Prosthetics services fit above-knee amputees with legs, lend them out for several years and pay for every repair in that time. They need a complete right leg, from the socket on the thigh to the foot in its shoe, with a knee controlled by a built-in microprocessor. The wearer must be able to trust it when walking slowly or briskly, going down stairs step over step, sitting down and kneeling. It is worn all day under ordinary trousers and is out in the rain. A dead battery must never let the knee fold.

A prosthetist sets up each leg with hand tools, using the tubes and adapters already in the workshop. It is a premium product: reliability and low weight come before price, but repairs must not mean a new leg.

The maker is a precision machining firm with a small assembly room. Tooling must pay for itself at this volume, and nobody there can spend days hand-finishing one leg.

| Need | Target or limit |
|---|---|
| Volume | 1,000 a year |
| Wearer | up to 125 kg, on stairs and sitting down too |
| Strength | ISO 10328 for that wearer |
| Knee bend | at least 110° |
| Knee axis above floor, in the shoe | 500 mm for the reference wearer |
| Shin, at any height | within 90 mm wide, 110 mm deep |
| Mass without shoe | at most 4.2 kg |
| Workshop parts to fit | 30 mm tube; four-sided pyramid, 17 mm across its top, on a dome of 24 mm radius |
| Foot | size 25, in a size 41 trainer |
| Alignment | foot and socket each tilt at least 4° each way |
| Battery | 16 h of use; charged in 8 h from 5 V |
| Loss of supply | knee goes to high resistance |
| Surroundings | −10 to 40 °C, rain and splashes, no swimming |
| Repair | electronics and knee mechanism exchanged separately, no wire cut |

# The design

**What the knee has to hold**

A wearer of 125 kg weighs 1,230 N. Going down stairs, the knee yields under about 1 N m per kilogram, so I need 125 N m between 60 and 80° of bend. Sitting down asks for about 92 N m at 90°. At toe-off the weight stands some 125 mm ahead of the ankle: 1,230 N × 0.125 m = 154 N m. I use that for the leg's structure, below the knee and above it.

On stairs and in sitting down the knee only absorbs energy; the sinking body supplies it. A motor and gearbox could hold 125 N m, but at 3 rad/s it would handle 375 W, and motor, gears and battery would use up the mass budget. A friction brake with a 30 mm drum and a coefficient of 0.3 needs 14 kN of squeeze, and its grip drifts with wear. Oil forced through a valve does the job with only the valve to be moved, so the knee is a hydraulic brake.

A rotary vane on the axis would need 10.4 cm³ per radian at 120 bar: a vane 15 × 35 mm at 20 mm radius, sealed along straight edges and corners. A cylinder has only round seals, and the calf is empty. I choose the cylinder.

**A brake that fits in the calf**

The knee is a single axis. The damper's upper pin sits in the head, 21 mm behind and 16 mm above that axis; its lower pin is 181 mm below. The lever is then 25.4 mm at 60°, 21.0 at 80° and 17.5 at 90°. Dead centre comes at 126°, just past the 125° stop, so the piston never reverses.

With a 28 mm bore and a 10 mm rod the piston has 537 mm². At 120 bar that gives 6.4 kN, hence 164, 135 and 113 N m at those angles. A 24 mm bore would give 94 N m at 80° and fail on stairs. The relief valve in the piston is set to 135 bar and may open 15 bar early or late. Set to 120, it could open at 105 and hold only 118 N m at 80°, too little for stairs. At 150 bar the piston takes 8.1 kN, and the 2.5 mm barrel wall sees 15 × 14 / 2.5 = 84 MPa.

A single rod would displace 3.4 cm³ at every full bend, which something would have to take up. A tail rod of the same diameter leaves both chambers equal. The small spring accumulator then covers only temperature: about 35 cm³ of oil at 0.07% per kelvin needs 1.5 cm³ for 60 K of warming and 1.0 cm³ for 40 K of cooling. A 10 mm piston with 19.9 and 14 mm of travel gives 1.6 and 1.1 cm³. A spring under the main piston, preloaded to 50 N, helps to bring the shin straight.

The cylinder and its valve block are milled from one piece of 7075, honed and hard anodised. Base, cover and piston are turned from the same alloy. The rods are 42CrMo4, ground and chromed. Seals, lined bushes, guide band and relief insert are bought.

**Valves that a small battery can turn**

Bending and straightening each get a rotary spool and a ball check, so each can be set while the other is working. The 6 mm spools have opposed windows, so oil gives no side load, and balance holes leave only the 3 mm stem unbalanced: 7.1 mm² × 15 N/mm² = 107 N, taken by a thrust ball bearing. I estimate 0.014 N m to turn one at full pressure. A bought micro gearmotor is rated at 0.015 and peaks at 0.06. Its 1,200°/s covers the 108° travel in 0.09 s, plus what starting up and friction add; a brisk swing lasts about 0.4 s. Each spool sits in a screwed bronze cartridge, so the motors come off with the oil shut in.

**The structure round it**

The shin frame has to be shell, bearing housing and box in one. Milled from solid it would start as a 5.4 kg block for a part of about 0.6 kg. A pressure die wouldn't pay back at 1,000 a year. I have it cast in A356 in a gravity die with a sand core, which asks for 3 mm walls and 1.5° of draft and allows the bosses inside. Seats and threads are machined afterwards.

The 7075 head turns on a 12 mm hardened axle in two drawn-cup needle bearings. With the damper pushing up 8.1 kN and the wearer down 1.2, the axle takes 6.9 kN. Each bearing centre lies 9 mm outside the head, so bending is 3.45 kN × 9.05 mm = 31.2 N m, or 184 MPa. Polyurethane pads end the travel. A load line 75 mm ahead of the knee puts 92 N m on the extension pad; at 20.5 mm above the axis that is 4.5 kN, or 9.7 MPa. A metal ledge 1 mm below the head's brow backs it up.

The tube clamp also weighs the step: strain gauges in its 34/28 mm neck tell heel load from toe load. At 154 N m the neck sees 74 MPa and the 30 × 2 mm pylon 133 MPa; at 213 N m, the most that the damper can hold at 150 bar, they see 102 and 184. Adapters are 420 stainless at 34 HRC, turned and milled. Foot springs and shell are bought. The socket differs for every limb, so it is printed in PA12 from the limb's shape, which saves a plaster and a day of laminating.

**Wires, water and repairs**

Battery and main board share a gasketed housing behind the shin's front wall. The covers are moulded in simple tools. Two 12-pin plug pairs behind the long side inserts part the housing from the damper and from the sensors. The motor harness crosses to the swinging damper in a slack loop. An encoder facing a magnet in the axle's end reads the knee angle. The shin is open behind, so it drains through a 3 mm hole, and housing, valve motors and encoder each have their own seal.

The damper is built, filled under vacuum and tested first. Bearings, gauged clamp and electronics go into the frame, then damper and head are lowered in together and pinned. Encoder, plugs and inserts follow. The prosthetist cuts the pylon and aligns the leg. For repair the inserts peel off, axle and lower pin come out, and the damper lifts out with the head.

**Check against the brief**

- Stairs and sitting: to be tested. Calculation gives 164 to 135 N m against 125, and 113 against 92 at 90°. Braking falls to 86 N m at 100° and 55 at 110°, the price of a short lever that passes near dead centre. Kneeling and very low seats are to be tested, and so is the relief valve of every damper, which has only 8% to spare at 80° if it opens at 120 bar. Either could drop the wearer, so a damper that gives way under less than 6.4 kN with its flexion valve shut doesn't go into a frame, and before release the trials must set the lowest seat that the wearer may use. Whether the services accept such a limit is still to be asked; if they don't, the lever must grow.
- Walking, slow and brisk: to be tested, with the valves timed under load.
- ISO 10328: to be tested. The printed socket and its floor, which flexes at each step, concern me most.
- Several years on loan: not shown. Seals, pads and needle bearings need an endurance run, and the cell's ageing must be worked out.
- Knee bend: met, 125°.
- Knee height: met, 500 mm with a 78 mm pylon.
- Shin size: met, 77.4 mm over the axis caps, and about 98 mm deep where the valve block swings out behind.
- Mass: met on estimate. The budget is 3.3 kg; the parts as drawn come nearer 3.7. To be weighed.
- Workshop parts and foot: met, with a 30 mm tube, pyramids 17 mm across on 24 mm domes, and a size 25 foot in a size 41 trainer.
- Alignment: met, 5° each way at ankle, knee and socket.
- Battery: to be tested. 10.2 Wh over 16 h allows 0.64 W; the valves use about 0.2 J a stride, and more once a spring closes one of them. Charging takes 5.5 h at 0.5 A, plus the tail.
- Loss of supply: missed with a run-down cell or a dead motor, otherwise to be tested. A 0.47 F capacitor holds about 1.1 J between 3.7 and 3.0 V, and shutting the flexion valve takes under 0.3 J. A dead motor, though, leaves its valve where it stood, and a cell run down to 3.0 V leaves nothing of that 1.1 J. Either could let the knee fold, so before release the flexion valve must be made to close by itself, with a spring that also turns its dead motor back. That takes a stronger motor: the spring must beat up to 0.014 N m of friction and the drag of the dead gears, and the motor must beat spring and friction together, so it needs more than 0.028 N m where the present one is rated at 0.015. Gears that a spring can turn back, their room in the motor can and their share of the battery are still to be worked out. The model doesn't have this yet: its flexion valve still has the present motor and no closing spring.
- Temperature: to be tested. The accumulator covers oil from −20 to 80 °C by calculation, but the cell's output and the oil's thickness at −10 °C are open, and how hot long stairs make the damper at 40 °C is still to be calculated. Rain: to be tested.
- Repair: met for housing and damper, but the electronics and cell come out only after the damper, which makes a battery change a workshop job. Missed for the gauged clamp: its 7 mm plug doesn't pass the 4.4 mm hole in the frame's floor, so its wires must be cut or unsoldered. It needs a slimmer plug or a wider hole. Resetting the socket's rotation also means sealing its screws again.
- Volume: the tooling is chosen for 1,000 a year, but neither it nor the price is costed. That must be done before any tool is ordered.

design.py (build123d, millimetres) builds the pieces and their assembly, and ends with product, the parts list, where each made piece names the folder of its shop programs. Its other words: bodies: what moves as one, the first standing still; joins: how the copies of a body hold; joints: a tree, each at 0 in the pose drawn; holds_by: the pair that keeps a setting, or hand, or load; stops: copies that meet at the end of a range; loops: pins that close a linkage; springs: their two ends; order: each copy with the way it comes from, and how far; show: about six seconds of the product at work; stands: false if it is held, hung or bolted down; carries: the load of its use; yearly: how many are made in a year; spec: the ratings, loads, sizes and flows of such a product; drives: what moves each axis; tools: tool points with their payload; harnesses: wires and cables with their ends, holds and runs, cut to length; tolerances: datums, sizes and fits that matter, by piece. Part 1 of 4:

FILE: design.py
"""Right above-knee prosthesis with a microprocessor-controlled hydraulic knee. x forward, y to the wearer's left, z up."""

import functools
import math
from bisect import bisect
from itertools import accumulate

from build123d import *


# ---- Skeleton; sizes of the knee are measured from its axis
KNEE_Z = 500
FLEXION = 125
ROD_PIN = (-21, 16)  # x, z of the damper's upper pin in the head's lever
LOW_PIN = (-4, -181)  # x, z of its lower pin in the frame
DAMPER_L = math.dist(ROD_PIN, LOW_PIN)
DAMPER_LEAN = math.degrees(math.atan2(LOW_PIN[0] - ROD_PIN[0], ROD_PIN[1] - LOW_PIN[1]))
STROKE = DAMPER_L - math.hypot(*LOW_PIN) + math.hypot(*ROD_PIN)
TOE_OUT = 7
LEAD_IN = 0.5

# ---- Shin frame. Rows: z, back, front, half width, x of the widest line, fullness behind and in front of it
FRAME_BOTTOM = -214
FRAME = [(FRAME_BOTTOM, -30, 23, 23, -2, 2.3, 2.2), (-212, -35, 25, 25, -2, 2.5, 2.3), (-207, -40, 27, 27, -3, 2.7, 2.5), (-198, -45, 29, 28.5, -3, 2.9, 2.7),
         (-176, -50, 32.5, 30.5, -3, 3.1, 2.9), (-155, -53.5, 35, 32, -3, 3.2, 3), (-134, -56, 37.5, 33, -2, 3.2, 3), (-116, -57.5, 39.5, 34, -2, 3.4, 3),
         (-100, -56, 41, 35, -1, 3.5, 3), (-88, -48, 42, 35.5, -1, 3.1, 3), (-75, -41, 43.5, 36, 0, 2.9, 3), (-60, -36, 45, 36.5, 1, 2.8, 3),
         (-40, -34.5, 47, 37, 2, 2.8, 2.9), (-10, -33.5, 50, 38, 2, 2.8, 2.8), (3, -33, 50, 38, 2, 2.8, 2.7), (13, -30, 48, 37, 3, 2.8, 2.6),
         (20, -24, 44.5, 34.5, 5, 2.8, 2.6), (25, -15, 40, 30.5, 8, 2.7, 2.6), (28, -5, 35, 26, 10, 2.6, 2.6), (30, 2, 29, 19, 12, 2.5, 2.5), (31, 7, 19, 9, 13, 2.4, 2.4)]
WALL = 3
FLOOR_Z = -192
ROOM = [(-209, -33, 22, 22, -3, 2.6, 2.4), (-203, -39.5, 24.5, 24.5, -3, 2.8, 2.6), (FLOOR_Z, -43.5, 27, 26, -3, 3, 2.8),
        *((z, back + WALL + (-88 <= z <= -75), front - WALL, half - WALL, *rest) for z, back, front, half, *rest in FRAME if FLOOR_Z < z <= 13),
        (19, -20, 41, 31, 5, 2.8, 2.6), (23, -12, 36, 27, 8, 2.7, 2.6), (26, 0, 28, 18, 11, 2.6, 2.6), (27, 7, 19, 9, 13, 2.4, 2.4)]
FRAME_DRAFT = 1.5
OPEN_W, OPEN_FRONT, OPEN_R = 46, 22, 13  # the opening for the head, seen from above
OPEN_BOTTOM, OPEN_CORNER = -99, 9  # and from behind
BULKHEAD_T, BULKHEAD_Z = 6, 8  # the cross wall under the kneecap that both pads meet
LEDGE_X, LEDGE_TOP = 15, 12.5  # its ledge backs the whole flexion pad, and is the head's metal backstop in extension
CHEEK_Y, CHEEK_BOSS_D = 18, 26  # bearing bosses
WEB_Y, WEB_FOOT = 20, (7, -10)  # a web ties each boss to the cross wall, and so carries both pads' load straight to the bearings
LOW_BOSS_Y, LOW_BOSS_D = 12.5, 19
CAST_STOCK = 1
INSERT_T, INSERT_GAP, PANEL_GAP, BOND = 1.8, 0.5, 0.2, 0.1
DRAIN_X, DRAIN_D = -30.5, 3  # lets rain out of the calf
UPPER_INSERT = dict(at=(0, -5), w=33, h=44, n=2.6, lean=0)
LONG_INSERT = dict(at=(-4, -142), w=36, h=106, n=3.2, lean=1.5)
WINDOW_AT, WINDOW_W, WINDOW_H = (-3, -132), 22, 66  # service window behind each long insert
CAP_D, CAP_T, CAP_SUNK = 16, 1.4, 0.7
ENCODER_Y, ENCODER_T, ENCODER_W, ENCODER_R, ENCODER_TOP, ENCODER_END = 33, 0.8, 19, 6, 9, -23  # encoder board in the inner cheek
ENCODER_SCREWS, ENCODER_PLUG = [(-6.5, -9.5), (6.5, -9.5)], -18
BOOT_D, BOOT_L, BOOT_WALL, BOOT_HOLE = 11, 10, 0.7, 1.8  # bonded to the board over the encoder's plug
ENCODER_PLUG_D = BOOT_D - 0.4  # the boot is tight in its bore, and keeps water from the encoder and the bearing behind it
PANEL_AT, PANEL_LEAN, PANEL_W, PANEL_H, PANEL_T, PANEL_LEDGE = (-52, -148), 7, 22, 42, 2.5, 3  # calf panel
PANEL_UNIT_D, PANEL_UNIT_L, PANEL_PITCH = 10, 5, 18

# ---- Knee head and pivots
THRUST_D, THRUST_T, HEAD_PLAY = 24, 1, 0.1  # a 12 x 24 x 1 thrust washer on each side of the head, and its end play between the cheeks
HEAD_W = 2 * (CHEEK_Y - THRUST_T) - HEAD_PLAY
HEAD_TOP, HEAD_FRONT, HEAD_BACK, HUB_R, BROW_Z = 28, 19, -23.5, 13, LEDGE_TOP + 1
EAR_AT, EAR_R, EAR_ROUND, EAR_RECESS_AT = (-25, 8), 13, 2, (-27, 10)
CROWN_W, CROWN_Z, CROWN_R = 43, 18, 11
TAIL_R, TAIL_T = 26.5, 6  # the spur that carries the flexion pad
CLEVIS_W, CLEVIS_X = 12.4, -10.2  # its floor still clears the piston rod when the head is forced onto its backstop
PAD_W, PAD_L, PAD_H, PAD_T = 33, 12, 14, 3  # both pads' width, the flexion pad's length, the extension pad's height
AXLE_D, AXLE_L, AXLE_SCREW_Y, AXLE_SCREW_X, AXLE_SCREW_L = 12, 61, 11, -17, 12
DIMPLE_DEEP, POINT_D = 2.5, 1.5  # the 90 degree point of an ISO 4027 M6 screw seats in the axle, and so sets the encoder's air gap
NEEDLE_OD, NEEDLE_L, LIP_L = 16, 10, 3  # HK1210 and its G12x16x3 seal
NEEDLE_SEAT = NEEDLE_OD - 0.025  # R6, as a drawn cup needs in light metal
NEEDLE_D, NEEDLE_COUNT, CUP_WALL = 1.5, 22, 0.5
MAGNET_D, MAGNET_L, MAGNET_CUP_D, MAGNET_CUP_L = 4, 2, 8, 4  # the cup keeps the steel axle from shunting the magnet
PIN_D, BUSH_OD, BUSH_L, ROD_PIN_L, LOW_PIN_L, PIN_TAP = 10, 12, 10, 28, 48, 8.5
PIN_CAP_D, PIN_CAP_T, PIN_CAP_HOLE, PIN_CAP_SINK, EAR_RECESS_D = 14, 3, 4.3, 8.96, 15  # countersunk for ISO 10642 M4
DOWEL_D, DOWEL_L, DOWEL_SEAT, DOWEL_HOLE = 3, 8, 2.98, 3.1
SLIP = 0.02  # off the shaft, in a located fit
RUN = 0.04  # and in a running one
COAT = 0.02  # more, for each hard anodised or chromed face in a fit
PRESS = 0.03  # onto what is pressed in

# ---- Damper: z runs from the lower pin to the rod pin
BORE, ROD_D, BARREL_D = 28, 10, 33
RELIEF_LOW, RELIEF_BAR = 120, 150  # the relief valve opens between these. At the lower, 6.4 kN, the knee brakes 164 N m at 60 degrees, 135 at 80 and 113 at 90
BARREL_Z, BARREL_TOP = 28, 137.5
END_THREAD, END_PITCH, END_THREAD_L, END_PILOT_L = 30, 1, 7, 14  # M30x1 of base and cover
LOCK_D, LOCK_T, LOCK_NOTCH_D, LOCK_NOTCH_PCD = 34.5, 5, 3, 35.7  # the ring that locks the base with its eye square to the valve block
BLOCK_Z, BLOCK_BACK, BLOCK_W, BLOCK_R, BLOCK_CROWN, BLOCK_SWEEP = 48, -35.5, 42, 9, 129, 14
VALVE_X, VALVE_Y, VALVE_TURN = -25.5, 11.5, 108
VALVES = [(VALVE_X, VALVE_Y), (VALVE_X, -VALVE_Y)]  # flexion, extension
PORT_D, LOW_PORT, TOP_PORT, PORT_END = 4, 65, 121, -5
UNDERCUT, UNDERCUT_RAMP = 0.85, 14  # the bore widens at the upper ports, so that they don't cut the piston's seal
RING_LEAD, RING_RAMP = 0.2, 30  # lead-in for the rings of sleeves and accumulator
# Each valve is a cartridge: a bronze sleeve, M12x1, whose waist leads the oil round to two opposed windows
VALVE_THREAD, VALVE_THREAD_TOP, VALVE_FOOT, VALVE_TOP, WASHER_T = 12, 54.5, BLOCK_Z - 1, 79, 1
LOW_LAND, TOP_LAND, WAIST_D, WAIST, VALVE_RINGS = 10.6, 10.2, 8, (62.5, 75.5), (60.5, 77.1)
VALVE_STEPS = [(VALVE_THREAD - 1, 57.5), (LOW_LAND, 73), (TOP_LAND, VALVE_TOP + WASHER_T)]  # diameter and upper end of each step of its bore
SKIRT_BORE, SKIRT_TOP, DRIVER_W, DRIVER_H = 8.5, 57.9, 1.5, 1.2
GLAND_Z, GLAND_D, RACE_Z, RACE_H, RACE_T, RACE_BALLS = 62, 4.7, 63.3, 3.5, 1.1, 6  # stem ring, and thrust ball bearing F3-6M
RACE_RELIEF_D, RACE_RELIEF_L = 6.2, 0.6  # the reamer runs out in this groove, so the race lies flat on its seat
SPOOL_D, SPOOL_BORE, SPOOL_HOLLOW, SPOOL_PLAY, SPINDLE_D, WINDOW_D, WINDOW_Z = 6, 4, 8, 0.25, 3, 2.8, 73
BALANCE_D, BALANCE_CROSS, BALANCE_Z = 1.5, 1, RACE_Z + RACE_H / 2  # open the bearing's chamber to the spool's hollow
SLOT_W, SLOT_SIDE, SLOT_TURN = 0.4, 2.5, 29
DOG_D, DOG_Z, DOG_L, DOG_SOCKET, DOG_SCREW, DOG_SCREW_L = 8, VALVE_FOOT + 0.1, 10.5, 7.2, 3.5, 2.5  # the coupling on the motor's shaft; its set screw stays under its rim
TANG_T, TANG_L, TANG_Z, TANG_PLAY, TANG_SLOT_L, TANG_TURN = 1.5, 2.5, 55.3, 0.1, 4.6, VALVE_TURN / 2
HOME_R, HOME_D, HOME_L, HOME_SUNK, NOTCH_W, NOTCH_H = 3.2, 1.5, 4, 2.5, 2, 1.5  # a pin in a notch of each coupling: the encoders count from this stop
SEAT_D, SEAT_L, BALL_D, CHECK_D, CHECK_L, SEAT_TOPS = 8, 4, 5, 7, 9, (114, 106)  # CHECK_L: from a seat to its spring's far end
BALL_RISE = math.sqrt(BALL_D ** 2 - PORT_D ** 2) / 2
BALL_LIFT, POST_D, POST_CUP, BALL_STOP_T = 2, 3.8, 3, 1  # a cupped post in each check spring ends the ball's lift
POST_L = CHECK_L - BALL_RISE - BALL_LIFT - math.sqrt(BALL_D ** 2 - POST_CUP ** 2) / 2
CHECK_TOP = SEAT_TOPS[0] + CHECK_L + BALL_STOP_T
STOOL_FLANGE, STOOL_LAND, STOOL_WAIST, STOOL_BORE, STOOL_PORT, STOOL_PORT_DROP = 10, 6, 6, 4.5, 3.5, 4.5  # the extension valve clamps this flange
STOOL_L = SEAT_TOPS[1] - SEAT_L - CHECK_L - VALVE_TOP
SPACER_D, SPACER_BORE, SPACER_PLAY, SPACER_PORT_DROP = 7, 5, 0.2, 4  # the flexion valve clamps a like flange, whose tube backs its check's seat
SPACER_L = SEAT_TOPS[0] - SEAT_L - SPACER_PLAY - VALVE_TOP
PLUG_D, PLUG_L, PLUG_X = 5, 4, {LOW_PORT: -31.5, TOP_PORT: -29.5}
ACCU_X, ACCU_D, ACCU_TOP, ACCU_HEAD, ACCU_LAND, ACCU_STEM, ACCU_STEM_D, ACCU_TAP = -29, 10, 110, 7.5, 6, 18, 6.5, 6
ACCU_RESERVE = 14  # filled at 20 C, it has 1.1 cm3 of oil to give and room for 1.6 more: enough from -20 to 80 C
ACCU_Z = ACCU_TOP - ACCU_HEAD - ACCU_RESERVE
CLIP_Z, CLIP_D, CLIP_T, CLIP_B, CLIP_LUG, CLIP_GAP, CLIP_HOLE = 48.8, 10.4, 1, 1.4, 3.2, 2.9, 1.2  # DIN 472 10 x 1
ACCU_SEAT = CLIP_Z + CLIP_T + 0.8
LINK_X, LINK_Z, LINK_D, LINK_PLUG_Y = -26.5, 108, 2.5, 16.5  # joins the accumulator to the flexion valve's outlet
FILL_X, FILL_Z, RISER_X = -32.5, 116.5, -25.5  # spot face of the M5 fill port, and its way down to the accumulator
EYE_R, EYE_W, EYE_DROP, STUD_D, STUD_L, STUD_TAP = 9, 12, 13, 6, 10, 11.5
BASE_EYE_W, BASE_NECK_D, BASE_NECK_TOP, BASE_THREAD_Z, BASE_BOSS_D, BASE_TOP, BASE_BORE_Z = 24, 17, 16, 21, 19, 66.5, 8.2
VENT_Z, VENT_D, VENT_L, LEAD_Z = 12.5, 3, 3, 11
COVER_TOP, WIPER_D, WIPER_L, SPANNER_PCD, SPANNER_D = 139.5, 14, 3, 21, 3
ROD_L, TAIL_L, PISTON_L, PISTON_D, SPIGOT_D = 64, 58.5, 10, BORE - 0.3, 6.5
PISTON_Z = DAMPER_L - EYE_DROP - ROD_L - PISTON_L
ROD_HOLE, GUIDE_L, CUP_D, CUP_L, CUP_GROOVE = 10.3, 6, 14, 3.5, 4  # each rod runs in a lined bush and a U-cup
BASE_SEAL_Z, COVER_SEAL_Z = 57.5, 127
BAND = dict(z=2.25, depth=1.55, width=2.5)  # the piston's guide band and its seal
PISTON_SEAL = dict(z=5.6, depth=2.45, width=2.2)
RELIEF_D, RELIEF_L, RELIEF_X, RELIEF_WAY = 4.75, 7.5, 8, 2.5
GROOVE_W, GROOVE_DEPTH = 2, 1.2  # for O-rings of 1.5 cord, squeezed 20%
FINE_GROOVE = dict(depth=0.8, width=1.4)  # and of 1 cord
ROD_GROUND, PILOT_TURNED = ROD_D - SLIP - COAT, BORE - RUN - 2 * COAT
END_RING, ACCU_RING = 11, 3  # middles of the grooves, each from its piece's shoulder
PLATE_T, PILOT_SUNK, MOTOR_SCREW_SUNK, CAN_WALL, CAN_FRONT, CAN_Z, CAN_SCREW_X = 4.5, 1.2, 2.9, 1.5, -17.6, 7, -30
PLATE_SCREWS = [(-21.7, -2.6), (-21.7, 2.6)]
PROBE_X, PROBE_D, PROBE_L = -25.7, 3, 4
MOTOR_W, MOTOR_H, MOTOR_GEARS, MOTOR_CAN, MOTOR_BACK = 12, 10, 9, 15, 32  # N20 gear motor
MOTOR_SHAFT, MOTOR_FLAT, MOTOR_SHAFT_L, MOTOR_BOSS, MOTOR_APART = 3, 1, 10, 4, 9
MOTOR_Z = BLOCK_Z - PLATE_T
# Springs: wire, outer diameter, active coils, free and fitted length. The extension spring presses with 50 N when the knee is straight
EXTENSION_SPRING = dict(wire=2, outer=26.5, active_coils=8, free_length=105, fitted_length=PISTON_Z - BARREL_Z - END_PILOT_L)
CHECK_SPRING = dict(wire=0.25, outer=4.8, active_coils=6, free_length=8, fitted_length=CHECK_L - BALL_RISE - math.sqrt(BALL_D ** 2 - 4.3 ** 2) / 2)
ACCU_SPRING = dict(wire=0.8, outer=9, active_coils=15, free_length=65, fitted_length=ACCU_Z - ACCU_SEAT)

# ---- Electronics housing: x runs up the shin's front wall
BOX_AT, BOX_LEAN = (17.5, -155), 5
BOX_L, BOX_W, BOX_R, BOX_WALL = 148, 39, 3, 1.5
BOARD_DEPTH, CELL_DEPTH, BOX_STEP = 9, 11.8, 75
BOX_EARS, EAR_T, EAR_W = [(-5, 0), (BOX_L + 5, 0)], 2, 9
LID_SCREWS = [(x, y) for x in (3.5, 71, BOX_L - 3.5) for y in (-16, 16)]
GASKET_T, GASKET_FITTED, STOP_D = 1.5, 1, 3.4  # sponge; the lid stops on a collar round each screw, the motor can on its spacer
CAN_TOP = BLOCK_Z - GASKET_FITTED
LID_T, LID_RIB_W, LID_RIB_H, LID_RIB_END, PILOT_D, PILOT_L = 1.5, 1.2, 2.5, 8, 1.7, 6.1
BOARD_X, BOARD_L, BOARD_W, BOARD_R, BOARD_T, BOARD_Z = 15, 47, 34, 1, 1, -3.8
BOARD_SCREWS = [(10.5, -14), (36, 14)]  # from the middle of the board's lower edge
CELL_X, CELL_L, CELL_W, CELL_T = 77.5, 64, 34, 10
GROMMET_Y, GROMMET_Z, GROMMET_D, GROMMET_BORE = 8.2, -3.7, 4.4, 2.7
VIBRATOR_AT, VIBRATOR_D, VIBRATOR_T = (69, -8.5), 8, 2.7

# ---- Clips for the M8 and M5 plug pairs. Seats: x, y, z of the foot on the shin's inner wall, and that wall's lean and turn
M8_CLIP, M8_CLIP_SEAT = dict(d=11, length=16), (11.5, 29, -110, 4, -6)
M5_CLIP, M5_CLIP_SEAT = dict(d=7, length=10), (-6.5, 30.4, -93, 2, 0)
JAW_T, JAW_MOUTH, CLIP_FOOT_W, CLIP_FOOT_T, CLIP_OFFSET = 1.2, 0.8, 8, 1.4, 2.5  # the mouth is that share of the plug

# ---- Tube clamp, whose neck is the load element, and pylon
CELL_SEAT_Z, FLANGE_D, FLANGE_T, FLANGE_PCD, DOWEL_PCD, FLANGE_DOWEL, GAUGE_LEAD_X = -202, 40, 6, 15.6, 32, 3.5, 10.5
COLUMN_D, COLUMN_BORE, COLUMN_ROUND, COLUMN_BORE_ROUND = 34, 28, 2.5, 1.2
GAUGE_Z, GAUGE_H, GAUGE_W, GAUGE_T = 1.5, 5, 6, 1
TUBE_D, TUBE_WALL = 30, 2  # 30 mm modular prosthetic tube
CLAMP_TOP, CLAMP_H, CLAMP_D = -216, 25, 41
COLUMN_L = CELL_SEAT_Z - FLANGE_T - CLAMP_TOP
CLAMP_ROOF = 2
LUG_TOP, LUG_BOTTOM = -28, -24
SLIT_W, SLIT_SAW, SLIT_AT = 1.5, 63, (-22, 0, -35)  # width, and the saw's diameter and centre
PINCH_AT, PINCH_SEAT = (-19.5, -14.5), -6.5  # an M5 screw of grade 12.9, in zinc flake, at 10 N m; tube and seat are degreased
SEAL_T = 3  # sponge, squeezed to 2

# ---- Modular pyramid interface: four faces on a dome, four M8 set screws at 90 degrees
DOME_R, DOME_D, PYRAMID_W, PYRAMID_H, PYRAMID_D, PYRAMID_LEAN, PYRAMID_R = 24, 38, 17, 11.5, 21.5, 14, 3.9
DOME_DROP = math.sqrt(DOME_R ** 2 - DOME_D ** 2 / 4)  # the dome's centre lies so far under its rim
SEAT_R, RECEIVER_BORE, RECEIVER_DEEP = 15, 26, 16.5
RECEIVER_RISE = math.sqrt(DOME_R ** 2 - SEAT_R ** 2) - DOME_DROP
PYRAMID_Z = math.sqrt(DOME_R ** 2 - PYRAMID_D ** 2 / 4) - DOME_DROP
ALIGN, BACK_OFF = 5, 1080  # tilt each way, with the set screws backed off by three turns
ROOT_R = 2  # round the pyramid's neck
GRIP_Z = 8  # where the set screws meet the pyramid, above its root
# The knee's pyramid has a four-hole plate, let into the head and drawn down by M5 screws of grade 10.9 at 7.5 N m, 8 kN each
MOUNT_PITCH, MOUNT_R, MOUNT_PROUD = (20, 25), 7, 1.5
MOUNT_SUNK, MOUNT_PLAY, MOUNT_HOLE, MOUNT_SINK, MOUNT_FREE, MOUNT_TAP = 3, 0.05, 5.5, 11.2, 3, 12.7  # countersunk for ISO 10642 M5; the threads start deep
MOUNT_SCREWS = [(i * MOUNT_PITCH[0] / 2, j * MOUNT_PITCH[1] / 2) for i in (1, -1) for j in (1, -1)]
# The foot's is drawn down through the whole ankle block by an M10 bolt of grade 12.9 at 70 N m, 40 kN
STEM_D, STEM_L, STEM_THREAD, STEM_TAP, STEM_WAY, FOOT_WASHER_T = 16, 12, 10, 14.5, 10.5, 2
STEM_DOWEL_PCD, DOWEL_PROUD = 25, 2.5  # two dowels keep its faces square to the foot
BARREL_SHAPE = [(15.8, 0), (18.5, 7), (18.5, 10), (17.3, 12.5)]  # r, z of a receiver's outside
DOUBLE_L, DOUBLE_WAIST, DOUBLE_FLANGE = 29, (13.5, 19.5), (16.3, 25)
SOCKET_RECEIVER = [(16.5, 0), (19.5, 12), (19.5, 14.5)]
SQUARE_W, SQUARE_R, SQUARE_BORE = 23, 6, 22  # the socket receiver's bore is square, which leaves a thick wall for each set screw
SOCKET_THREAD, SOCKET_THREAD_L, SOCKET_GAP = 36, 12, 0.75  # M36x1.5 socket adapter thread, 4H/4h for 0.22 of play at most; it turns half a turn each way before it is clamped
SLEEVE_D, SLEEVE_TOP, SLEEVE_FLOOR = 33, 45, 20
ANKLE_Z = 180
PYLON_Z = ANKLE_Z + RECEIVER_RISE + SLEEVE_FLOOR
PYLON_L = KNEE_Z + CLAMP_TOP - CLAMP_ROOF - PYLON_Z

# ---- Socket
ANCHOR_Z = KNEE_Z + HEAD_TOP + RECEIVER_RISE + DOUBLE_L + SOCKET_RECEIVER[-1][1] + SOCKET_GAP
ANCHOR_D, ANCHOR_H, ANCHOR_DEEP, ANCHOR_PCD, ANCHOR_HOLE, ANCHOR_RIM, SOCKET_FLOOR = CLAMP_D, 23, 15, 27, 14, 4, 36
ANCHOR_LUG, ANCHOR_PINCH = 27, (22, 8, 10)  # the slit lug in front, and the seat of its screw
FLOOR_PLATE_D, FLOOR_PLATE_T, FLOOR_BED = 60, 6, 0.2  # on a bed of epoxy, it spreads the leg's pull over the socket's floor
FLOOR_BEAD = 2.5  # a rebate round its rim takes a bead of polyurethane sealant, which keeps the suction as the floor flexes
FLOOR_HOLE, FLOOR_RECESS_D, FLOOR_RECESS = 7, 12, 3.5  # the screws, while slack, travel 0.5 each way with the anchor's jaws
FLOOR_SLEEVE_D, FLOOR_SLEEVE_L = 11, SOCKET_FLOOR - FLOOR_PLATE_T - ANCHOR_H  # steel sleeves carry their preload through the floor
SOCKET = [(3, -23, 30, 23, 0, 2, 2.4), (8, -30, 33, 28, 0, 2, 2.2), (15, -36, 39, 34, 0, 2, 2.1), (26, -40, 50, 41, 4, 2.1, 2.1), (37, -42, 60, 46, 8, 2.1, 2.1),
          (50, -44, 66, 51, 10, 2.1, 2.1), (75, -49, 68, 55, 10, 2.1, 2.1), (125, -60, 71, 62, 7, 2.1, 2.1), (185, -70, 79, 70, 5, 2.2, 2.2), (270, -78, 90, 79, 6, 2.3, 2.3)]
SOCKET_WALL, LINER_T, PRINT_GAP = 4.5, 2.5, 0.3
LINER_SEALS, LINER_SEAL_W = (130, 140, 150), 4  # lips round the liner that press on the socket's wall
LIMB = [(SOCKET_FLOOR, -32, 42, 34, 5, 2.1, 2.1), (41, -37, 55, 42, 8, 2.1, 2.1),
        *((z, back + SOCKET_WALL, front - SOCKET_WALL, half - SOCKET_WALL, *rest) for z, back, front, half, *rest in SOCKET if z >= 50)]
BRIM = [(-95, 262), (-60, 252), (-10, 226), (45, 216), (95, 214)]  # y, z: high on the outer side, low at the groin
AIR_VALVE_AT, AIR_VALVE_D, AIR_VALVE_L = (10, 55, 55), 16, 7

# ---- Foot and shoe
ANKLE_BACK, ANKLE_FRONT, ANKLE_W, ANKLE_H, ANKLE_R, ANKLE_SLOPE_X, ANKLE_SLOPE_Z = -17, 20, 38, 48, 13, -11, -16
KEEL_T, KEEL_W, KEEL_BOLTS, LEAF_R = 8, 38, (-22, -39), 12
KEEL = [(20, 128), (22, 106), (38, 86), (62, 76), (102, 65), (148, 54)]  # x, z of its rear and lower face
HEEL_T, HEEL_BOLTS, HEEL_BOLT_X, HEEL_WASHER_T = 7, (-10, 10), 11, 1.6  # the bolts stand toward the lap's front, far from the edge on which the heel levers
HEEL_NUT_D, HEEL_NUT_T, HEEL_NUT_FLATS, HEEL_NUT_SLEEVE, HEEL_NUT_L = 17, 2, 14, 8, 6  # flat nuts, sunk in the heel leaf, stay 7.6 mm over the shell's floor
HEEL = [KEEL[3], (36, 79), (0, 76), (-35, 71), (-68, 72)]  # x, z of its upper face
INSOLE = [(-150, 74), (-112, 67), (-82, 59), (-40, 55), (0, 55), (50, 50), (100, 43), (135, 41), (165, 46), (195, 66)]
FOOT = [(36, -82, 166, 41, 40, 3.4, 2.7), (58, -85, 167, 41, 40, 3.4, 2.7), (68, -85, 158, 40, 34, 3.4, 2.5), (80, -84, 130, 38, 20, 3.2, 2.3), (92, -82, 100, 36, 6, 2.9, 2.2),
        (108, -78, 74, 33, -4, 2.6, 2.4), (126, -70, 44, 30, -5, 2.4, 3.2), (145, -55, 36, 27, -4, 2.4, 4), (162, -42, 34, 24, 0, 2.5, 4), (180, -24, 33, 22, 2, 4, 4)]
SHELL_T, SHELL_TOP, SOCK_T = 5, 120, 1
HEEL_BED = [(-90, 103), (-62, 75), (-62, 68), (-38, 68), (-28, 58)]  # x, z: the heel leaf slides down the ramp, snaps under its lip and lies in the bed
TOE_POCKET_X = 124  # the shell is solid round the keel's end from here on
SOCK_EDGE = [(-70, 178), (-22, 178), (-6, 150), (20, 128), (70, 128)]
SOLE = [(0, -108, 168, 50, 30, 3.6, 2.9), (6, -122, 174, 52, 28, 3.6, 2.9), (18, -135, 181, 54, 26, 3.4, 2.9), (30, -139, 184, 54, 26, 3.3, 2.9),
        (42, -133, 185, 53, 28, 3.2, 2.7), (54, -119, 184, 51, 32, 3.2, 2.6), (76, -105, 179, 49, 36, 3.4, 2.6)]
TREAD = [(-150, -1), (-26, -1), (-16, 6), (28, 6), (38, -1), (112, -1), (146, 5), (171, 14), (195, 34)]  # x, z: arch and toe spring
SOLE_FLUTES = [[(-66, 8), (-58, 30), (-42, 32), (-20, 12)], [(-64, 44), (-40, 44), (-12, 24), (34, 30)], [(-22, 47), (-8, 35), (48, 42), (88, 24), (140, 26)], [(40, 10), (62, 27), (92, 10)]]
UPPER = [(36, -99, 177, 48, 38, 3.4, 2.6), (58, -102, 179, 48, 38, 3.4, 2.6), (72, -101, 170, 46, 32, 3.3, 2.4), (85, -99, 140, 44, 18, 3, 2.2), (97, -96, 107, 42, 4, 2.8, 2.1),
         (112, -93, 82, 40, -6, 2.6, 2.3), (130, -90, 55, 38, -12, 2.4, 2.8), (148, -83, 46, 36, -14, 2.4, 3.4), (170, -74, 44, 34, -14, 2.4, 3.4)]
UPPER_T, FOOT_FLARE = 4, 0.0011
COLLAR = [(-95, 163), (-74, 160), (-57, 150), (-37, 141), (-9, 149), (16, 159), (34, 151), (60, 146)]
TONGUE = [(140, 4, 42, 27, 18, 2.5, 3.5), (160, 4, 44, 27, 20, 2.5, 3), (176, 4, 48, 27, 24, 2.5, 2.6), (186, 10, 45, 25, 26, 2.5, 2.4), (191, 18, 40, 20, 28, 2.2, 2.2)]
TONGUE_T = 7
LACES = [(101, 100, 18), (89, 110, 19), (76, 118, 20), (62, 126, 21), (51, 137, 22)]  # x, z on the instep, half span
LACE_D = 5
STRAP = [(-100, 118), (-100, 132), (-48, 116), (-52, 102)]
PADDING = [(-95, 161), (-74, 158), (-57, 148), (-37, 139), (-9, 147), (8, 154), (-6, 137), (-37, 127), (-62, 134), (-95, 146)]
TOE_CAP = [(97, 47), (92, 74), (112, 63), (150, 61), (190, 69), (190, 63), (165, 49), (135, 44)]
COUNTER = [(-106, 117), (-54, 100), (-44, 82), (-34, 63), (-106, 70)]
HEEL_CLIP = [(-140, 52), (-130, 66), (-104, 63), (-72, 55), (-76, 49), (-104, 49)]
SIDE_PANEL = [(-47, 108), (-12, 106), (14, 128), (22, 108), (10, 96), (26, 78), (62, 76), (72, 94), (88, 80), (94, 54), (-14, 64), (-20, 82)]

BOTTOM, TOP = (Align.CENTER, Align.CENTER, Align.MIN), (Align.CENTER, Align.CENTER, Align.MAX)
PITCHES = {1.6: 0.35, 2: 0.4, 2.5: 0.45, 3: 0.5, 4: 0.7, 5: 0.8, 6: 1, 8: 1.25, 10: 1.5}
PANEL_PLANE = Plane((PANEL_AT[0], 0, PANEL_AT[1]), (0, -1, 0), (-math.cos(math.radians(PANEL_LEAN)), 0, -math.sin(math.radians(PANEL_LEAN))))
BOX_PLANE = Plane(Pos(BOX_AT[0], 0, BOX_AT[1]) * Rot(0, BOX_LEAN - 90, 0))


# ---- Shapes that several pieces use
def section(z, back, front, half, mid, n_back, n_front, slope, flare):
    """The outline at height z. n: 2 an ellipse, 3 full, 6 nearly square. Both sides lean in from y = 0 by slope, the draft; flare widens it toward +x."""
    fine = []
    for k in range(401):
        c, s = math.cos(k * math.pi / 400), math.sin(k * math.pi / 400) * (0 < k < 400)
        n, reach = (n_front, front - mid) if c > 0 else (n_back, mid - back)
        y = half * s ** (2 / n)
        x = math.copysign((reach - slope * y) * abs(c) ** (2 / n), c)
        fine.append(Vector(mid + x, y * (1 + flare * x), z))
    run = [0, *accumulate((b - a).length for a, b in zip(fine, fine[1:]))]
    spots = [(bisect(run, s := run[-1] * k / 14) - 1, s) for k in range(1, 14)]
    points = [fine[0], *(fine[i] + (fine[i + 1] - fine[i]) * ((s - run[i]) / (run[i + 1] - run[i])) for i, s in spots), fine[-1]]
    return Wire([Edge.make_spline([Vector(p.X, side * p.Y, z) for p in points], [Vector(-slope, side * way, 0).normalized() * (run[-1] / 14) for way in (1, -1)],
                                  parameters=list(range(15)), scale=False) for side in (1, -1)])


def even(rows, count):
    """Rows at even steps, on curves that pass through the given ones and never overshoot them."""
    steps = [math.hypot(b[0] - a[0], max(abs(v - u) for u, v in zip(a[1:4], b[1:4]))) for a, b in zip(rows, rows[1:])]
    rates = [[(v - u) / h for u, v in zip(a, b)] for a, b, h in zip(rows, rows[1:], steps)]
    slopes = [rates[0], *([2 * p * q / (p + q) if p * q > 0 else 0 for p, q in zip(a, b)] for a, b in zip(rates, rates[1:])), rates[-1]]
    out = []
    for i in range(count):
        s, k = i * sum(steps) / (count - 1), 0
        while k < len(steps) - 1 and s > steps[k]:
            s, k = s - steps[k], k + 1
        t, h = s / steps[k], steps[k]
        out.append([(1 + 2 * t) * (1 - t) ** 2 * a + t * (1 - t) ** 2 * h * p + t * t * (3 - 2 * t) * b + t * t * (t - 1) * h * q for a, b, p, q in zip(rows[k], rows[k + 1], slopes[k], slopes[k + 1])])
    return out


def body(rows, inset=0.0, narrower=0.0, draft=0.0, flare=0.0, count=16):
    """A smooth solid along z through the rows, smaller by inset all round and by narrower on each side."""
    slope = math.tan(math.radians(draft))
    return Solid.make_loft([section(z, back + inset, front - inset, half - inset - narrower, *rest, slope, flare) for z, back, front, half, *rest in even(rows, count)])


def turned(*points):
    """The outline (r, z) revolved about z."""
    with BuildPart() as part:
        with BuildSketch(Plane.XZ):
            with BuildLine():
                Polyline(*points, close=True)
            make_face()
        revolve(axis=Axis.Z)
    return part.part


def past(line, to, plane=Plane.XZ, smooth=True):
    """All that lies between a line in the plane and the height to, right across the leg."""
    with BuildPart() as part:
        with BuildSketch(plane):
            with BuildLine():
                (Spline if smooth else Polyline)(*line)
                Polyline(line[-1], (line[-1][0], to), (line[0][0], to), line[0])
            make_face()
        extrude(amount=120, both=True)
    return part.part


def ring(outer, inner, length):
    return turned((inner / 2, 0), (outer / 2, 0), (outer / 2, length), (inner / 2, length))


def groove(d, seals_on, z, depth=GROOVE_DEPTH, width=GROOVE_W):
    """Corners (r, z), rising, of a seal's groove at z in a face of diameter d that seals on another diameter."""
    root = seals_on / 2 + math.copysign(depth, d - seals_on)
    return [(d / 2, z - width / 2), (root, z - width / 2), (root, z + width / 2), (d / 2, z + width / 2)]


def point_length(d):
    return d / 2 / math.tan(math.radians(59))


def drilled(at, along, d, depth):
    """A hole from at, with the drill's point beyond its depth."""
    return Plane(at, z_dir=along) * turned((0, 0), (d / 2, 0), (d / 2, depth), (0, depth + point_length(d)))


def tap_drill(d, depth):
    """Diameter and depth of the hole for a coarse thread that deep."""
    return d - PITCHES[d], depth + 2 * PITCHES[d]


def tapped(at, along, d, depth):
    core, deep = tap_drill(d, depth)
    return Plane(at, z_dir=along) * turned((0, 0), (d / 2, 0), (d / 2, depth), (core / 2, depth), (core / 2, deep), (0, deep + point_length(core)))


def bored(at, along, d, depth):
    return Solid.make_cylinder(d / 2, depth, Plane(at, z_dir=along))


def circle_of(d, count, start=0):
    return [(d / 2 * math.cos(a := math.radians(start + 360 * k / count)), d / 2 * math.sin(a)) for k in range(count)]


# ---- Shin frame and what closes it
@functools.cache
def frame_skin(narrower=0.0):
    return body(FRAME, narrower=narrower, draft=FRAME_DRAFT, count=36)


def insert_prism(at, w, h, n, lean, grow=0.0, side=1):
    """An insert's oval, drawn out through one side of the frame."""
    turns = [math.radians(15 * k) for k in range(24)]
    radii = [(abs(math.cos(t)) ** n + abs(math.sin(t)) ** n) ** (-1 / n) for t in turns]
    with BuildPart() as prism:
        with BuildSketch(Plane.XZ.offset(-20 * side)):
            with BuildLine():
                Spline(*[Vector((w / 2 + grow) * r * math.cos(t), (h / 2 + grow) * r * math.sin(t)).rotate(Axis.Z, -lean) + Vector(at) for t, r in zip(turns, radii)], periodic=True)
            make_face()
        extrude(amount=25, dir=(0, side, 0))
    return prism.part


@functools.cache
def frame_outside():
    """The frame as the die forms it: the skin with its four recesses."""
    recesses = [insert_prism(**oval, grow=INSERT_GAP, side=side) - frame_skin(INSERT_T) for oval in (UPPER_INSERT, LONG_INSERT) for side in (1, -1)]
    with BuildPart() as outside:
        add(frame_skin())
        add(recesses, mode=Mode.SUBTRACT)
    return outside.part


def encoder_pocket(grow=0.0):
    margin = 1 + grow
    with BuildSketch() as outline:
        with Locations((0, (ENCODER_TOP + ENCODER_END) / 2)):
            RectangleRounded(ENCODER_W + 2 * margin, ENCODER_TOP - ENCODER_END + 2 * margin, ENCODER_R + margin)
    return outline.sketch


@functools.cache
def frame_core(stock=0.0):
    """The room in the frame with its opening at the top and back, as the sand core forms it."""
    narrow = body(ROOM, narrower=INSERT_T, draft=FRAME_DRAFT, count=30)
    with BuildPart() as core:
        add(body(ROOM, draft=FRAME_DRAFT, count=30))
        add([insert_prism(**oval, grow=WALL, side=side) - narrow for oval in (UPPER_INSERT, LONG_INSERT) for side in (1, -1)], mode=Mode.SUBTRACT)  # the wall steps in behind each recess
        with Locations((0, 0, FLOOR_Z)):  # the floor, cored out behind the load element's seat
            Cylinder(FLANGE_D / 2 + WALL + 1, 20, align=TOP, mode=Mode.SUBTRACT)
            with Locations((12, 0)):
                Box(60, 70, 20, align=TOP, mode=Mode.SUBTRACT)
        with Locations((OPEN_FRONT + BULKHEAD_T / 2 - CAST_STOCK / 2, 0, BULKHEAD_Z)):
            Box(BULKHEAD_T + CAST_STOCK, 90, 30, align=BOTTOM, mode=Mode.SUBTRACT)
        with BuildSketch(Plane.XY.offset(BULKHEAD_Z - 4)):
            with Locations((OPEN_FRONT - stock - 35, 0)):
                RectangleRounded(70, OPEN_W, OPEN_R)
        extrude(amount=46)
        with BuildSketch(Plane.YZ.offset(-15)) as back:
            with Locations((0, OPEN_BOTTOM)):
                Rectangle(OPEN_W, BULKHEAD_Z + 42 - OPEN_BOTTOM, align=(Align.CENTER, Align.MIN))
            fillet(back.vertices().group_by(Axis.Y)[0], OPEN_CORNER)
        extrude(amount=-60)
        with Locations(((LEDGE_X + OPEN_FRONT) / 2, 0, BULKHEAD_Z)):
            Box(OPEN_FRONT - LEDGE_X, 90, LEDGE_TOP - BULKHEAD_Z, align=BOTTOM, mode=Mode.SUBTRACT)
        for side in (1, -1):
            with Locations(Plane((0, side * (CHEEK_Y - stock), 0), z_dir=(0, side, 0))):
                Cone(CHEEK_BOSS_D / 2 - stock / 4, CHEEK_BOSS_D / 2 + 5, 20 + stock, align=BOTTOM, mode=Mode.SUBTRACT)
            with BuildSketch(Plane.XZ.offset(-side * WEB_Y)):
                Polygon((0, LEDGE_TOP), WEB_FOOT, (OPEN_FRONT + BULKHEAD_T, BULKHEAD_Z), (OPEN_FRONT + BULKHEAD_T, LEDGE_TOP), align=None)
            extrude(amount=20, dir=(0, side, 0), mode=Mode.SUBTRACT)
            with Locations(Plane((LOW_PIN[0], side * LOW_BOSS_Y, LOW_PIN[1]), z_dir=(0, side, 0))):
                Cylinder(LOW_BOSS_D / 2, 20, align=BOTTOM, mode=Mode.SUBTRACT)
            with Locations((LOW_PIN[0], side * (LOW_BOSS_Y + 10), LOW_PIN[1])):
                Box(LOW_BOSS_D - 3, 20, 15, align=TOP, mode=Mode.SUBTRACT)  # ties the boss to the floor
        with BuildSketch(Plane.XZ.offset(WALL - ENCODER_Y)):  # land behind the encoder's pocket
            add(encoder_pocket(WALL))
        extrude(amount=-10, mode=Mode.SUBTRACT)
        with Locations(BOX_PLANE.offset(-EAR_T)):
            with Locations(*BOX_EARS):
                Cone(5, 3.6, 20, align=TOP, mode=Mode.SUBTRACT)  # posts for the electronics housing
        with Locations(PANEL_PLANE.offset(-2.5)):
            Box(PANEL_W + 6, PANEL_H + 6, 8, align=BOTTOM, mode=Mode.SUBTRACT)  # land behind the calf panel
        with BuildSketch(Plane.XZ):  # service windows, through which the core rests in the die
            with Locations(WINDOW_AT):
                SlotOverall(WINDOW_H, WINDOW_W, rotation=90)
        extrude(amount=45, both=True)
    return core.part


def flange_holes(screw):
    """x, y and diameter: the clamp's four screws, and the way of the gauges' leads."""
    return [*((x, y, screw) for x, y in circle_of(FLANGE_PCD, 4, 45)), (GAUGE_LEAD_X, 0, GROMMET_D)]


def make_shin_frame():
    with BuildPart() as frame:
        add(frame_outside())
        add(frame_core(), mode=Mode.SUBTRACT)
        with BuildSketch(Plane.XZ):  # bearing seats and lower pin
            Circle(NEEDLE_SEAT / 2)
            with Locations(LOW_PIN):
                Circle(PIN_D / 2)
        extrude(amount=45, both=True, mode=Mode.SUBTRACT)
        add([bored((LOW_PIN[0], side * LOW_PIN_L / 2, LOW_PIN[1]), (0, side, 0), PIN_CAP_D + 1, 10) for side in (1, -1)], mode=Mode.SUBTRACT)
        with BuildSketch(Plane.XZ.offset(-ENCODER_Y)):
            add(encoder_pocket())
        extrude(amount=-10, mode=Mode.SUBTRACT)
        add(bored((0, ENCODER_Y, ENCODER_PLUG), (0, -1, 0), ENCODER_PLUG_D, ENCODER_Y - CHEEK_Y + 2), mode=Mode.SUBTRACT)
        with Locations(Plane((0, ENCODER_Y, ENCODER_PLUG), z_dir=(0, -1, 0))):  # leads the boot in, and leaves room for its bead of glue
            Cone(ENCODER_PLUG_D / 2 + LEAD_IN, ENCODER_PLUG_D / 2, LEAD_IN, align=BOTTOM, mode=Mode.SUBTRACT)
        add([tapped((x, ENCODER_Y, z), (0, -1, 0), 2, 4) for x, z in ENCODER_SCREWS], mode=Mode.SUBTRACT)
        add(bored((0, 0, CELL_SEAT_Z), (0, 0, -1), FLANGE_D, 20), mode=Mode.SUBTRACT)  # seat of the clamp's flange
        add([bored((x, y, CELL_SEAT_Z), (0, 0, 1), d, FLOOR_Z - CELL_SEAT_Z + 1) for x, y, d in flange_holes(6)], mode=Mode.SUBTRACT)
        add([drilled((x, y, CELL_SEAT_Z), (0, 0, 1), DOWEL_HOLE, DOWEL_L - FLANGE_DOWEL + 1) for x, y in circle_of(DOWEL_PCD, 2, 90)], mode=Mode.SUBTRACT)
        add(bored((DRAIN_X, 0, FRAME_BOTTOM), (0, 0, 1), DRAIN_D, 2 * WALL), mode=Mode.SUBTRACT)
        with BuildSketch(PANEL_PLANE):
            SlotOverall(PANEL_H + 2 * PANEL_GAP, PANEL_W + 2 * PANEL_GAP, rotation=90)
        extrude(amount=8, mode=Mode.SUBTRACT)
        with BuildSketch(PANEL_PLANE):
            SlotOverall(PANEL_H - 2 * PANEL_LEDGE, PANEL_W - 2 * PANEL_LEDGE, rotation=90)
        extrude(amount=-4, mode=Mode.SUBTRACT)
        add([tapped(BOX_PLANE.from_local_coords((x, y, -EAR_T)), -BOX_PLANE.z_dir, 3, 7) for x, y in BOX_EARS], mode=Mode.SUBTRACT)
    return frame.part


def insert(oval, side):
    with BuildPart() as part:
        add(insert_prism(**oval, side=side))
        add(frame_skin(), mode=Mode.INTERSECT)
        add(frame_skin(INSERT_T - BOND), mode=Mode.SUBTRACT)
        if oval is UPPER_INSERT:
            add(cap_pocket(side), mode=Mode.SUBTRACT)
    return part.part


CAP_Y = max(row[3] for row in FRAME) - CAP_SUNK


def cap_pocket(side):
    return bored((0, side * CAP_Y, 0), (0, side, 0), CAP_D + 0.2, 3)


def make_upper_insert_right():
    return insert(UPPER_INSERT, -1)


def make_upper_insert_left():
    return insert(UPPER_INSERT, 1)


def make_long_insert_right():
    return insert(LONG_INSERT, -1)


def make_long_insert_left():
    return insert(LONG_INSERT, 1)


def make_axis_cap():
    r = CAP_D / 2
    return turned((0, 0), (r, 0), (r, CAP_T - 0.4), (r - 0.4, CAP_T), (r - 1.5, CAP_T), (r - 1.5, CAP_T - 0.4), (0, CAP_T - 0.4))


def make_calf_panel():
    with BuildPart() as panel:
        with BuildSketch():
            SlotOverall(PANEL_H, PANEL_W, rotation=90)
            with GridLocations(0, PANEL_PITCH, 1, 2):
                Circle(PANEL_UNIT_D / 2 + 0.05, mode=Mode.SUBTRACT)
        extrude(amount=PANEL_T + 1)
        with Locations((0, 0, PANEL_T - 80)):
            Cylinder(80, PANEL_H + 2, rotation=(90, 0, 0), mode=Mode.INTERSECT)  # crowned like the calf
    return panel.part


# ---- Knee head
def unflexed(x, z):
    """Where a point of the fully bent head lies when the knee is straight."""
    p = Vector(x, z).rotate(Axis.Z, -FLEXION)
    return p.X, p.Y

def make_knee_head():
    spur = BULKHEAD_Z - PAD_T
    root, chin = unflexed(math.sqrt(HUB_R ** 2 - spur ** 2), spur), (HUB_R, 0)
    ear = [(EAR_AT[0] + x, EAR_AT[1] + z) for x, z in circle_of(2 * EAR_R, 8, 135)[:3]]
    recess = Vector(EAR_RECESS_AT), Vector(ROD_PIN)
    with BuildPart() as head:
        with BuildSketch(Plane.XZ) as side:
            with BuildLine():
                Polyline(chin, (HUB_R, BROW_Z), (HEAD_FRONT, BROW_Z), (HEAD_FRONT, HEAD_TOP), (HEAD_BACK, HEAD_TOP), ear[0])
                ThreePointArc(*ear)
                Polyline(ear[2], unflexed(TAIL_R, spur - TAIL_T), unflexed(TAIL_R, spur), root)
                RadiusArc(root, chin, -HUB_R)
            make_face()
            fillet([side.vertices().sort_by_distance(p)[0] for p in (root, (HUB_R, BROW_Z))], 3.2)
        extrude(amount=HEAD_W / 2, both=True)
        fillet([e for e in head.edges() if abs(e.center().Y) > 1 and e.center().X < EAR_AT[0] + 2], EAR_ROUND)
        with BuildSketch(Plane.XY.offset(CROWN_Z)):
            with Locations(((HEAD_FRONT - CROWN_W / 2) / 2, 0)):
                RectangleRounded(HEAD_FRONT + CROWN_W / 2, CROWN_W, CROWN_R)
        extrude(amount=HEAD_TOP - CROWN_Z)
        with BuildSketch():  # the front corners follow the crown
            with Locations((HEAD_FRONT - 40, 0)):
                RectangleRounded(80, CROWN_W, CROWN_R)
        extrude(amount=40, both=True, mode=Mode.INTERSECT)
        with Locations((CLEVIS_X - 15, 0, 0)):
            Box(30, CLEVIS_W, 70, mode=Mode.SUBTRACT)
        with BuildSketch(Plane.XZ):
            Circle(AXLE_D / 2)
            with Locations(ROD_PIN):
                Circle(PIN_D / 2)
        extrude(amount=HEAD_W, both=True, mode=Mode.SUBTRACT)
        for s in (1, -1):
            with BuildSketch(Plane.XZ.offset(s * ROD_PIN_L / 2)):
                SlotCenterPoint((recess[0] + recess[1]) / 2, recess[1], EAR_RECESS_D)
            extrude(amount=s * 10, mode=Mode.SUBTRACT)
        with BuildSketch(Plane.XY.offset(HEAD_TOP)):
            add(mount_outline(MOUNT_PLAY))
        extrude(amount=-MOUNT_SUNK, mode=Mode.SUBTRACT)
        for mouth in [(x, y, HEAD_TOP - MOUNT_SUNK) for x, y in MOUNT_SCREWS]:
            add([bored(mouth, (0, 0, -1), MOUNT_HOLE, MOUNT_FREE), tapped(mouth, (0, 0, -1), 5, MOUNT_TAP)], mode=Mode.SUBTRACT)
        add([bored((x, AXLE_SCREW_Y, 0), (-1, 0, 0), d, 30) for x, d in ((0, 6), (AXLE_SCREW_X, 6.5))], mode=Mode.SUBTRACT)  # M6 set screw into the axle's dimple
    return head.part


def make_stop_pad():  # polyurethane of 95 Shore A
    with BuildPart() as pad:
        with BuildSketch():
            RectangleRounded(PAD_L, PAD_W, 2)
        extrude(amount=PAD_T)
    return pad.part


def nose(front, width, radius):
    """The front of the crown or of the frame's opening, as high and as wide as the extension pad."""
    with BuildPart() as part:
        with BuildSketch():
            with Locations((front - 20, 0)):
                RectangleRounded(40, width, radius)
            Rectangle(2 * front, PAD_W, align=(Align.MIN, Align.CENTER), mode=Mode.INTERSECT)
        extrude(amount=PAD_H)
    return part.part


def make_extension_pad():
    """The same polyurethane; it wraps the head's front and bears on the whole stop wall."""
    with BuildPart() as pad:
        add(nose(OPEN_FRONT, OPEN_W, OPEN_R))
        add(nose(HEAD_FRONT, CROWN_W, CROWN_R), mode=Mode.SUBTRACT)
    return pad.part


# ---- Pyramids and receivers
def dome_z(r):
    return math.sqrt(DOME_R ** 2 - r ** 2) - DOME_DROP


def dome(r):
    """The dome from the radius r up to the pyramid's root."""
    with BuildPart() as part:
        with BuildSketch(Plane.XZ):
            with BuildLine():
                Polyline((PYRAMID_D / 2, PYRAMID_Z), (0, PYRAMID_Z), (0, dome_z(r)), (r, dome_z(r)))
                RadiusArc((r, dome_z(r)), (PYRAMID_D / 2, PYRAMID_Z), -DOME_R)
            make_face()
        revolve(axis=Axis.Z)
    return part.part


def frustum():
    """The four faces, on the flat of the dome."""
    with BuildPart() as part:
        with BuildSketch(Plane((0, 0, PYRAMID_Z + PYRAMID_H), (1, 0, 0), (0, 0, -1))):
            RectangleRounded(PYRAMID_W, PYRAMID_W, PYRAMID_R)
        extrude(amount=PYRAMID_H, taper=PYRAMID_LEAN)
        add(bored((0, 0, PYRAMID_Z), (0, 0, -1), PYRAMID_D - 0.5, 1))
        fillet([e for e in part.edges() if abs(e.center().Z - PYRAMID_Z) < 0.01 and e.length < PYRAMID_W], ROOT_R)
    return part.part


def make_pyramid():
    r, rim = STEM_D / 2 - 0.05, DOME_D / 2 - 0.5
    with BuildPart() as pyramid:
        add(turned((0, -STEM_L), (r - LEAD_IN, -STEM_L), (r, LEAD_IN - STEM_L), (r, 0), (rim, 0), (rim, dome_z(rim)), (0, dome_z(rim))))
        fillet(pyramid.edges().filter_by(GeomType.CIRCLE).sort_by_distance((0, r, 0))[0], LEAD_IN)
        add(dome(rim))
        add(frustum())
        add(tapped((0, 0, -STEM_L), (0, 0, 1), STEM_THREAD, STEM_TAP), mode=Mode.SUBTRACT)
        add([bored((x, y, 0), (0, 0, 1), DOWEL_HOLE, DOWEL_PROUD + 0.5) for x, y in circle_of(STEM_DOWEL_PCD, 2, 90)], mode=Mode.SUBTRACT)
    return pyramid.part


def mount_outline(grow=0.0):
    with BuildSketch() as outline:
        RectangleRounded(*(pitch + 2 * (MOUNT_R + grow) for pitch in MOUNT_PITCH), MOUNT_R + grow)
    return outline.sketch


def knee_pyramid_blank():
    r = math.ceil(math.hypot(*MOUNT_SCREWS[0]) + MOUNT_R) - 0.5
    with BuildPart() as blank:
        add(turned((0, -MOUNT_SUNK), (r, -MOUNT_SUNK), (r, MOUNT_PROUD), (0, MOUNT_PROUD)))
        add(dome(math.sqrt(DOME_R ** 2 - (DOME_DROP + MOUNT_PROUD) ** 2)))
        add(frustum())
    return blank.part


def make_knee_pyramid():
    hole, sink = MOUNT_HOLE / 2, MOUNT_SINK / 2
    with BuildPart() as pyramid:
        add(knee_pyramid_blank())
        extrude(mount_outline(), PYRAMID_Z + PYRAMID_H + 1, both=True, mode=Mode.INTERSECT)
        with Locations(*MOUNT_SCREWS):
            add(turned((0, -MOUNT_SUNK), (hole, -MOUNT_SUNK), (hole, MOUNT_PROUD - sink + hole), (sink, MOUNT_PROUD), (sink, PYRAMID_Z + 1), (0, PYRAMID_Z + 1)), mode=Mode.SUBTRACT)
    return pyramid.part


def grips():
    """For a receiver's four set screws: the tip on the pyramid's face, with z pointing out along the screw."""
    r = PYRAMID_W / 2 - (PYRAMID_H - GRIP_Z) * math.tan(math.radians(PYRAMID_LEAN))
    return [Rot(0, 0, 90 * k) * Pos(r, 0, PYRAMID_Z + GRIP_Z - RECEIVER_RISE) * Rot(0, 90 + PYRAMID_LEAN, 0) for k in range(4)]


def receiver_room(bore=RECEIVER_BORE):
    """The bore of a receiver, with its seat on the dome and four M8 holes."""
    r = bore / 2
    with BuildPart() as room:
        with BuildSketch(Plane.XZ):
            with BuildLine():
                Polyline((r, dome_z(r) - RECEIVER_RISE), (r, RECEIVER_DEEP), (0, RECEIVER_DEEP), (0, 0), (SEAT_R, 0))
                RadiusArc((SEAT_R, 0), (r, dome_z(r) - RECEIVER_RISE), -DOME_R)
            make_face()
        revolve(axis=Axis.Z)
        with Locations(*[g * Pos(0, 0, 2) for g in grips()]):
            Cylinder(4, 14, align=BOTTOM)
    return room.part


def make_double_adapter():
    lift, (flange_r, flange_z), (waist_r, waist_z) = DOUBLE_L - RECEIVER_RISE, DOUBLE_FLANGE, DOUBLE_WAIST
    with BuildPart() as adapter:
        with BuildSketch(Plane.XZ) as outline:
            with BuildLine():
                Polyline((0, 0), *BARREL_SHAPE, (waist_r - 0.5, waist_z + 1), DOUBLE_FLANGE, (flange_r, lift + dome_z(flange_r)), (0, lift + dome_z(flange_r)), close=True)
            make_face()
            fillet(outline.vertices().sort_by_distance(DOUBLE_WAIST)[0], 3)
        revolve(axis=Axis.Z)
        with Locations((0, 0, lift)):
            add(dome(flange_r))
            add(frustum())
        add(receiver_room(), mode=Mode.SUBTRACT)
    return adapter.part


def socket_receiver_blank():
    r, z = SOCKET_THREAD / 2, SOCKET_RECEIVER[-1][1]
    top = z + SOCKET_THREAD_L
    with BuildPart() as blank:
        add(turned((SQUARE_BORE / 2, 0), *SOCKET_RECEIVER, (r - 1.1, z), (r - 1.1, z + 2.5), (r, z + 2.5), (r, top - 1), (r - 1, top), (RECEIVER_BORE / 2 + 1, top),
                   (RECEIVER_BORE / 2 + 1, RECEIVER_DEEP), (SQUARE_BORE / 2, RECEIVER_DEEP - 2)))
        add(receiver_room(SQUARE_BORE), mode=Mode.SUBTRACT)
    return blank.part


def make_socket_receiver():
    with BuildPart() as receiver:
        add(socket_receiver_blank())
        with BuildSketch():
            RectangleRounded(SQUARE_W, SQUARE_W, SQUARE_R)
        extrude(amount=RECEIVER_DEEP, mode=Mode.SUBTRACT)
    return receiver.part


def make_foot_receiver():
    r, seat = SLEEVE_D / 2, TUBE_D / 2 + 0.05
    with BuildPart() as receiver:
        add(turned((RECEIVER_BORE / 2, 0), *BARREL_SHAPE, (r, 17), (r, SLEEVE_TOP), (seat + LEAD_IN, SLEEVE_TOP), (seat, SLEEVE_TOP - LEAD_IN), (seat, SLEEVE_FLOOR), (RECEIVER_BORE / 2, SLEEVE_FLOOR)))
        add(receiver_room(), mode=Mode.SUBTRACT)
    return receiver.part


# ---- Clamp and pylon
def clamp_outline(back, less=0.0):
    with BuildSketch() as outline:
        r, turn = CLAMP_D / 2 - less, math.radians(112)
        flank = r * math.cos(turn), r * math.sin(turn)
        with BuildLine():
            ThreePointArc(flank, (r, 0), (flank[0], -flank[1]))
            half = flank[1] - (back + less - flank[0]) / math.tan(turn)
            Polyline(flank, (back + less, half), (back + less, -half), (flank[0], -flank[1]))
        make_face()
        fillet(outline.vertices().group_by(Axis.X)[0], 5)
    return outline.sketch


def clamp_blank():
    """Collar, neck and flange in one piece. Gauges in the thin neck tell heel load from toe load."""
    neck, bore, rim, top, stock = COLUMN_D / 2, COLUMN_BORE / 2, FLANGE_D / 2 - 0.05, COLUMN_L + FLANGE_T, 2 - LUG_TOP
    with BuildPart() as blank:
        with BuildSketch(Plane.XZ) as outline:
            with BuildLine():
                Polyline((TUBE_D / 2 + LEAD_IN, -CLAMP_H), (stock, -CLAMP_H), (stock, 0), (neck, 0), (neck, COLUMN_L), (rim, COLUMN_L), (rim, top - LEAD_IN), (rim - LEAD_IN, top), (0, top),
                         (0, COLUMN_L), (bore, COLUMN_L), (bore, -CLAMP_ROOF), (TUBE_D / 2, -CLAMP_ROOF), (TUBE_D / 2, LEAD_IN - CLAMP_H), close=True)
            make_face()
            fillet([outline.vertices().sort_by_distance((neck, z))[0] for z in (0, COLUMN_L)], COLUMN_ROUND)
            fillet(outline.vertices().sort_by_distance((bore, COLUMN_L))[0], COLUMN_BORE_ROUND)
        revolve(axis=Axis.Z)
    return blank.part


def make_tube_clamp():
    top = COLUMN_L + FLANGE_T
    with BuildPart() as clamp:
        add(clamp_blank())
        extrude(clamp_outline(LUG_TOP), CLAMP_H + 1, both=True, mode=Mode.INTERSECT)
        with BuildSketch(Plane.XZ):  # the lug falls back toward the mouth
            Polygon((LUG_TOP, 0), (LUG_TOP - 1, 0), (LUG_TOP - 1, -CLAMP_H), (LUG_BOTTOM + 2, -CLAMP_H), (LUG_BOTTOM, 2 - CLAMP_H), align=None)
        extrude(amount=CLAMP_D, both=True, mode=Mode.SUBTRACT)
        add([bored((x, y, top), (0, 0, -1), d, FLANGE_T + 1) for x, y, d in flange_holes(6.6)], mode=Mode.SUBTRACT)
        add([drilled((x, y, top), (0, 0, -1), DOWEL_SEAT, FLANGE_DOWEL + 0.5) for x, y in circle_of(DOWEL_PCD, 2, 90)], mode=Mode.SUBTRACT)
        with Locations(SLIT_AT):
            Cylinder(SLIT_SAW / 2, SLIT_W, rotation=(90, 0, 0), mode=Mode.SUBTRACT)
        x, z = PINCH_AT
        add([bored((x, PINCH_SEAT, z), (0, -1, 0), 9, 15), bored((x, 0, z), (0, -1, 0), 5.5, 15), bored((x, 0, z), (0, 1, 0), 5, 20)], mode=Mode.SUBTRACT)
    return clamp.part


def make_gap_seal():
    with BuildPart() as seal:
        extrude(clamp_outline(LUG_TOP + 1, -1), SEAL_T, dir=(0, 0, 1))
        Hole(COLUMN_D / 2 + 1.4)
    return seal.part


def make_pylon():
    r = (TUBE_D - SLIP) / 2
    return turned((TUBE_D / 2 - TUBE_WALL, 0), (r - LEAD_IN, 0), (r, LEAD_IN), (r, PYLON_L - LEAD_IN), (r - LEAD_IN, PYLON_L), (TUBE_D / 2 - TUBE_WALL, PYLON_L))


# ---- Socket
def anchor_blank():
    r, thread, stock = ANCHOR_D / 2, SOCKET_THREAD / 2, ANCHOR_LUG + 2
    return turned((thread + LEAD_IN, 0), (r - LEAD_IN - 0.1, 0), (r - 0.1, LEAD_IN), (r - 0.1, ANCHOR_RIM), (stock, ANCHOR_RIM), (stock, ANCHOR_H), (ANCHOR_HOLE / 2, ANCHOR_H),
                  (ANCHOR_HOLE / 2, ANCHOR_DEEP), (thread + 0.3, ANCHOR_DEEP), (thread + 0.3, ANCHOR_DEEP - 3), (thread, ANCHOR_DEEP - 3), (thread, LEAD_IN))


def anchor_outline(grow=0.0):
    return Rot(0, 0, 180) * clamp_outline(-ANCHOR_LUG, -grow)
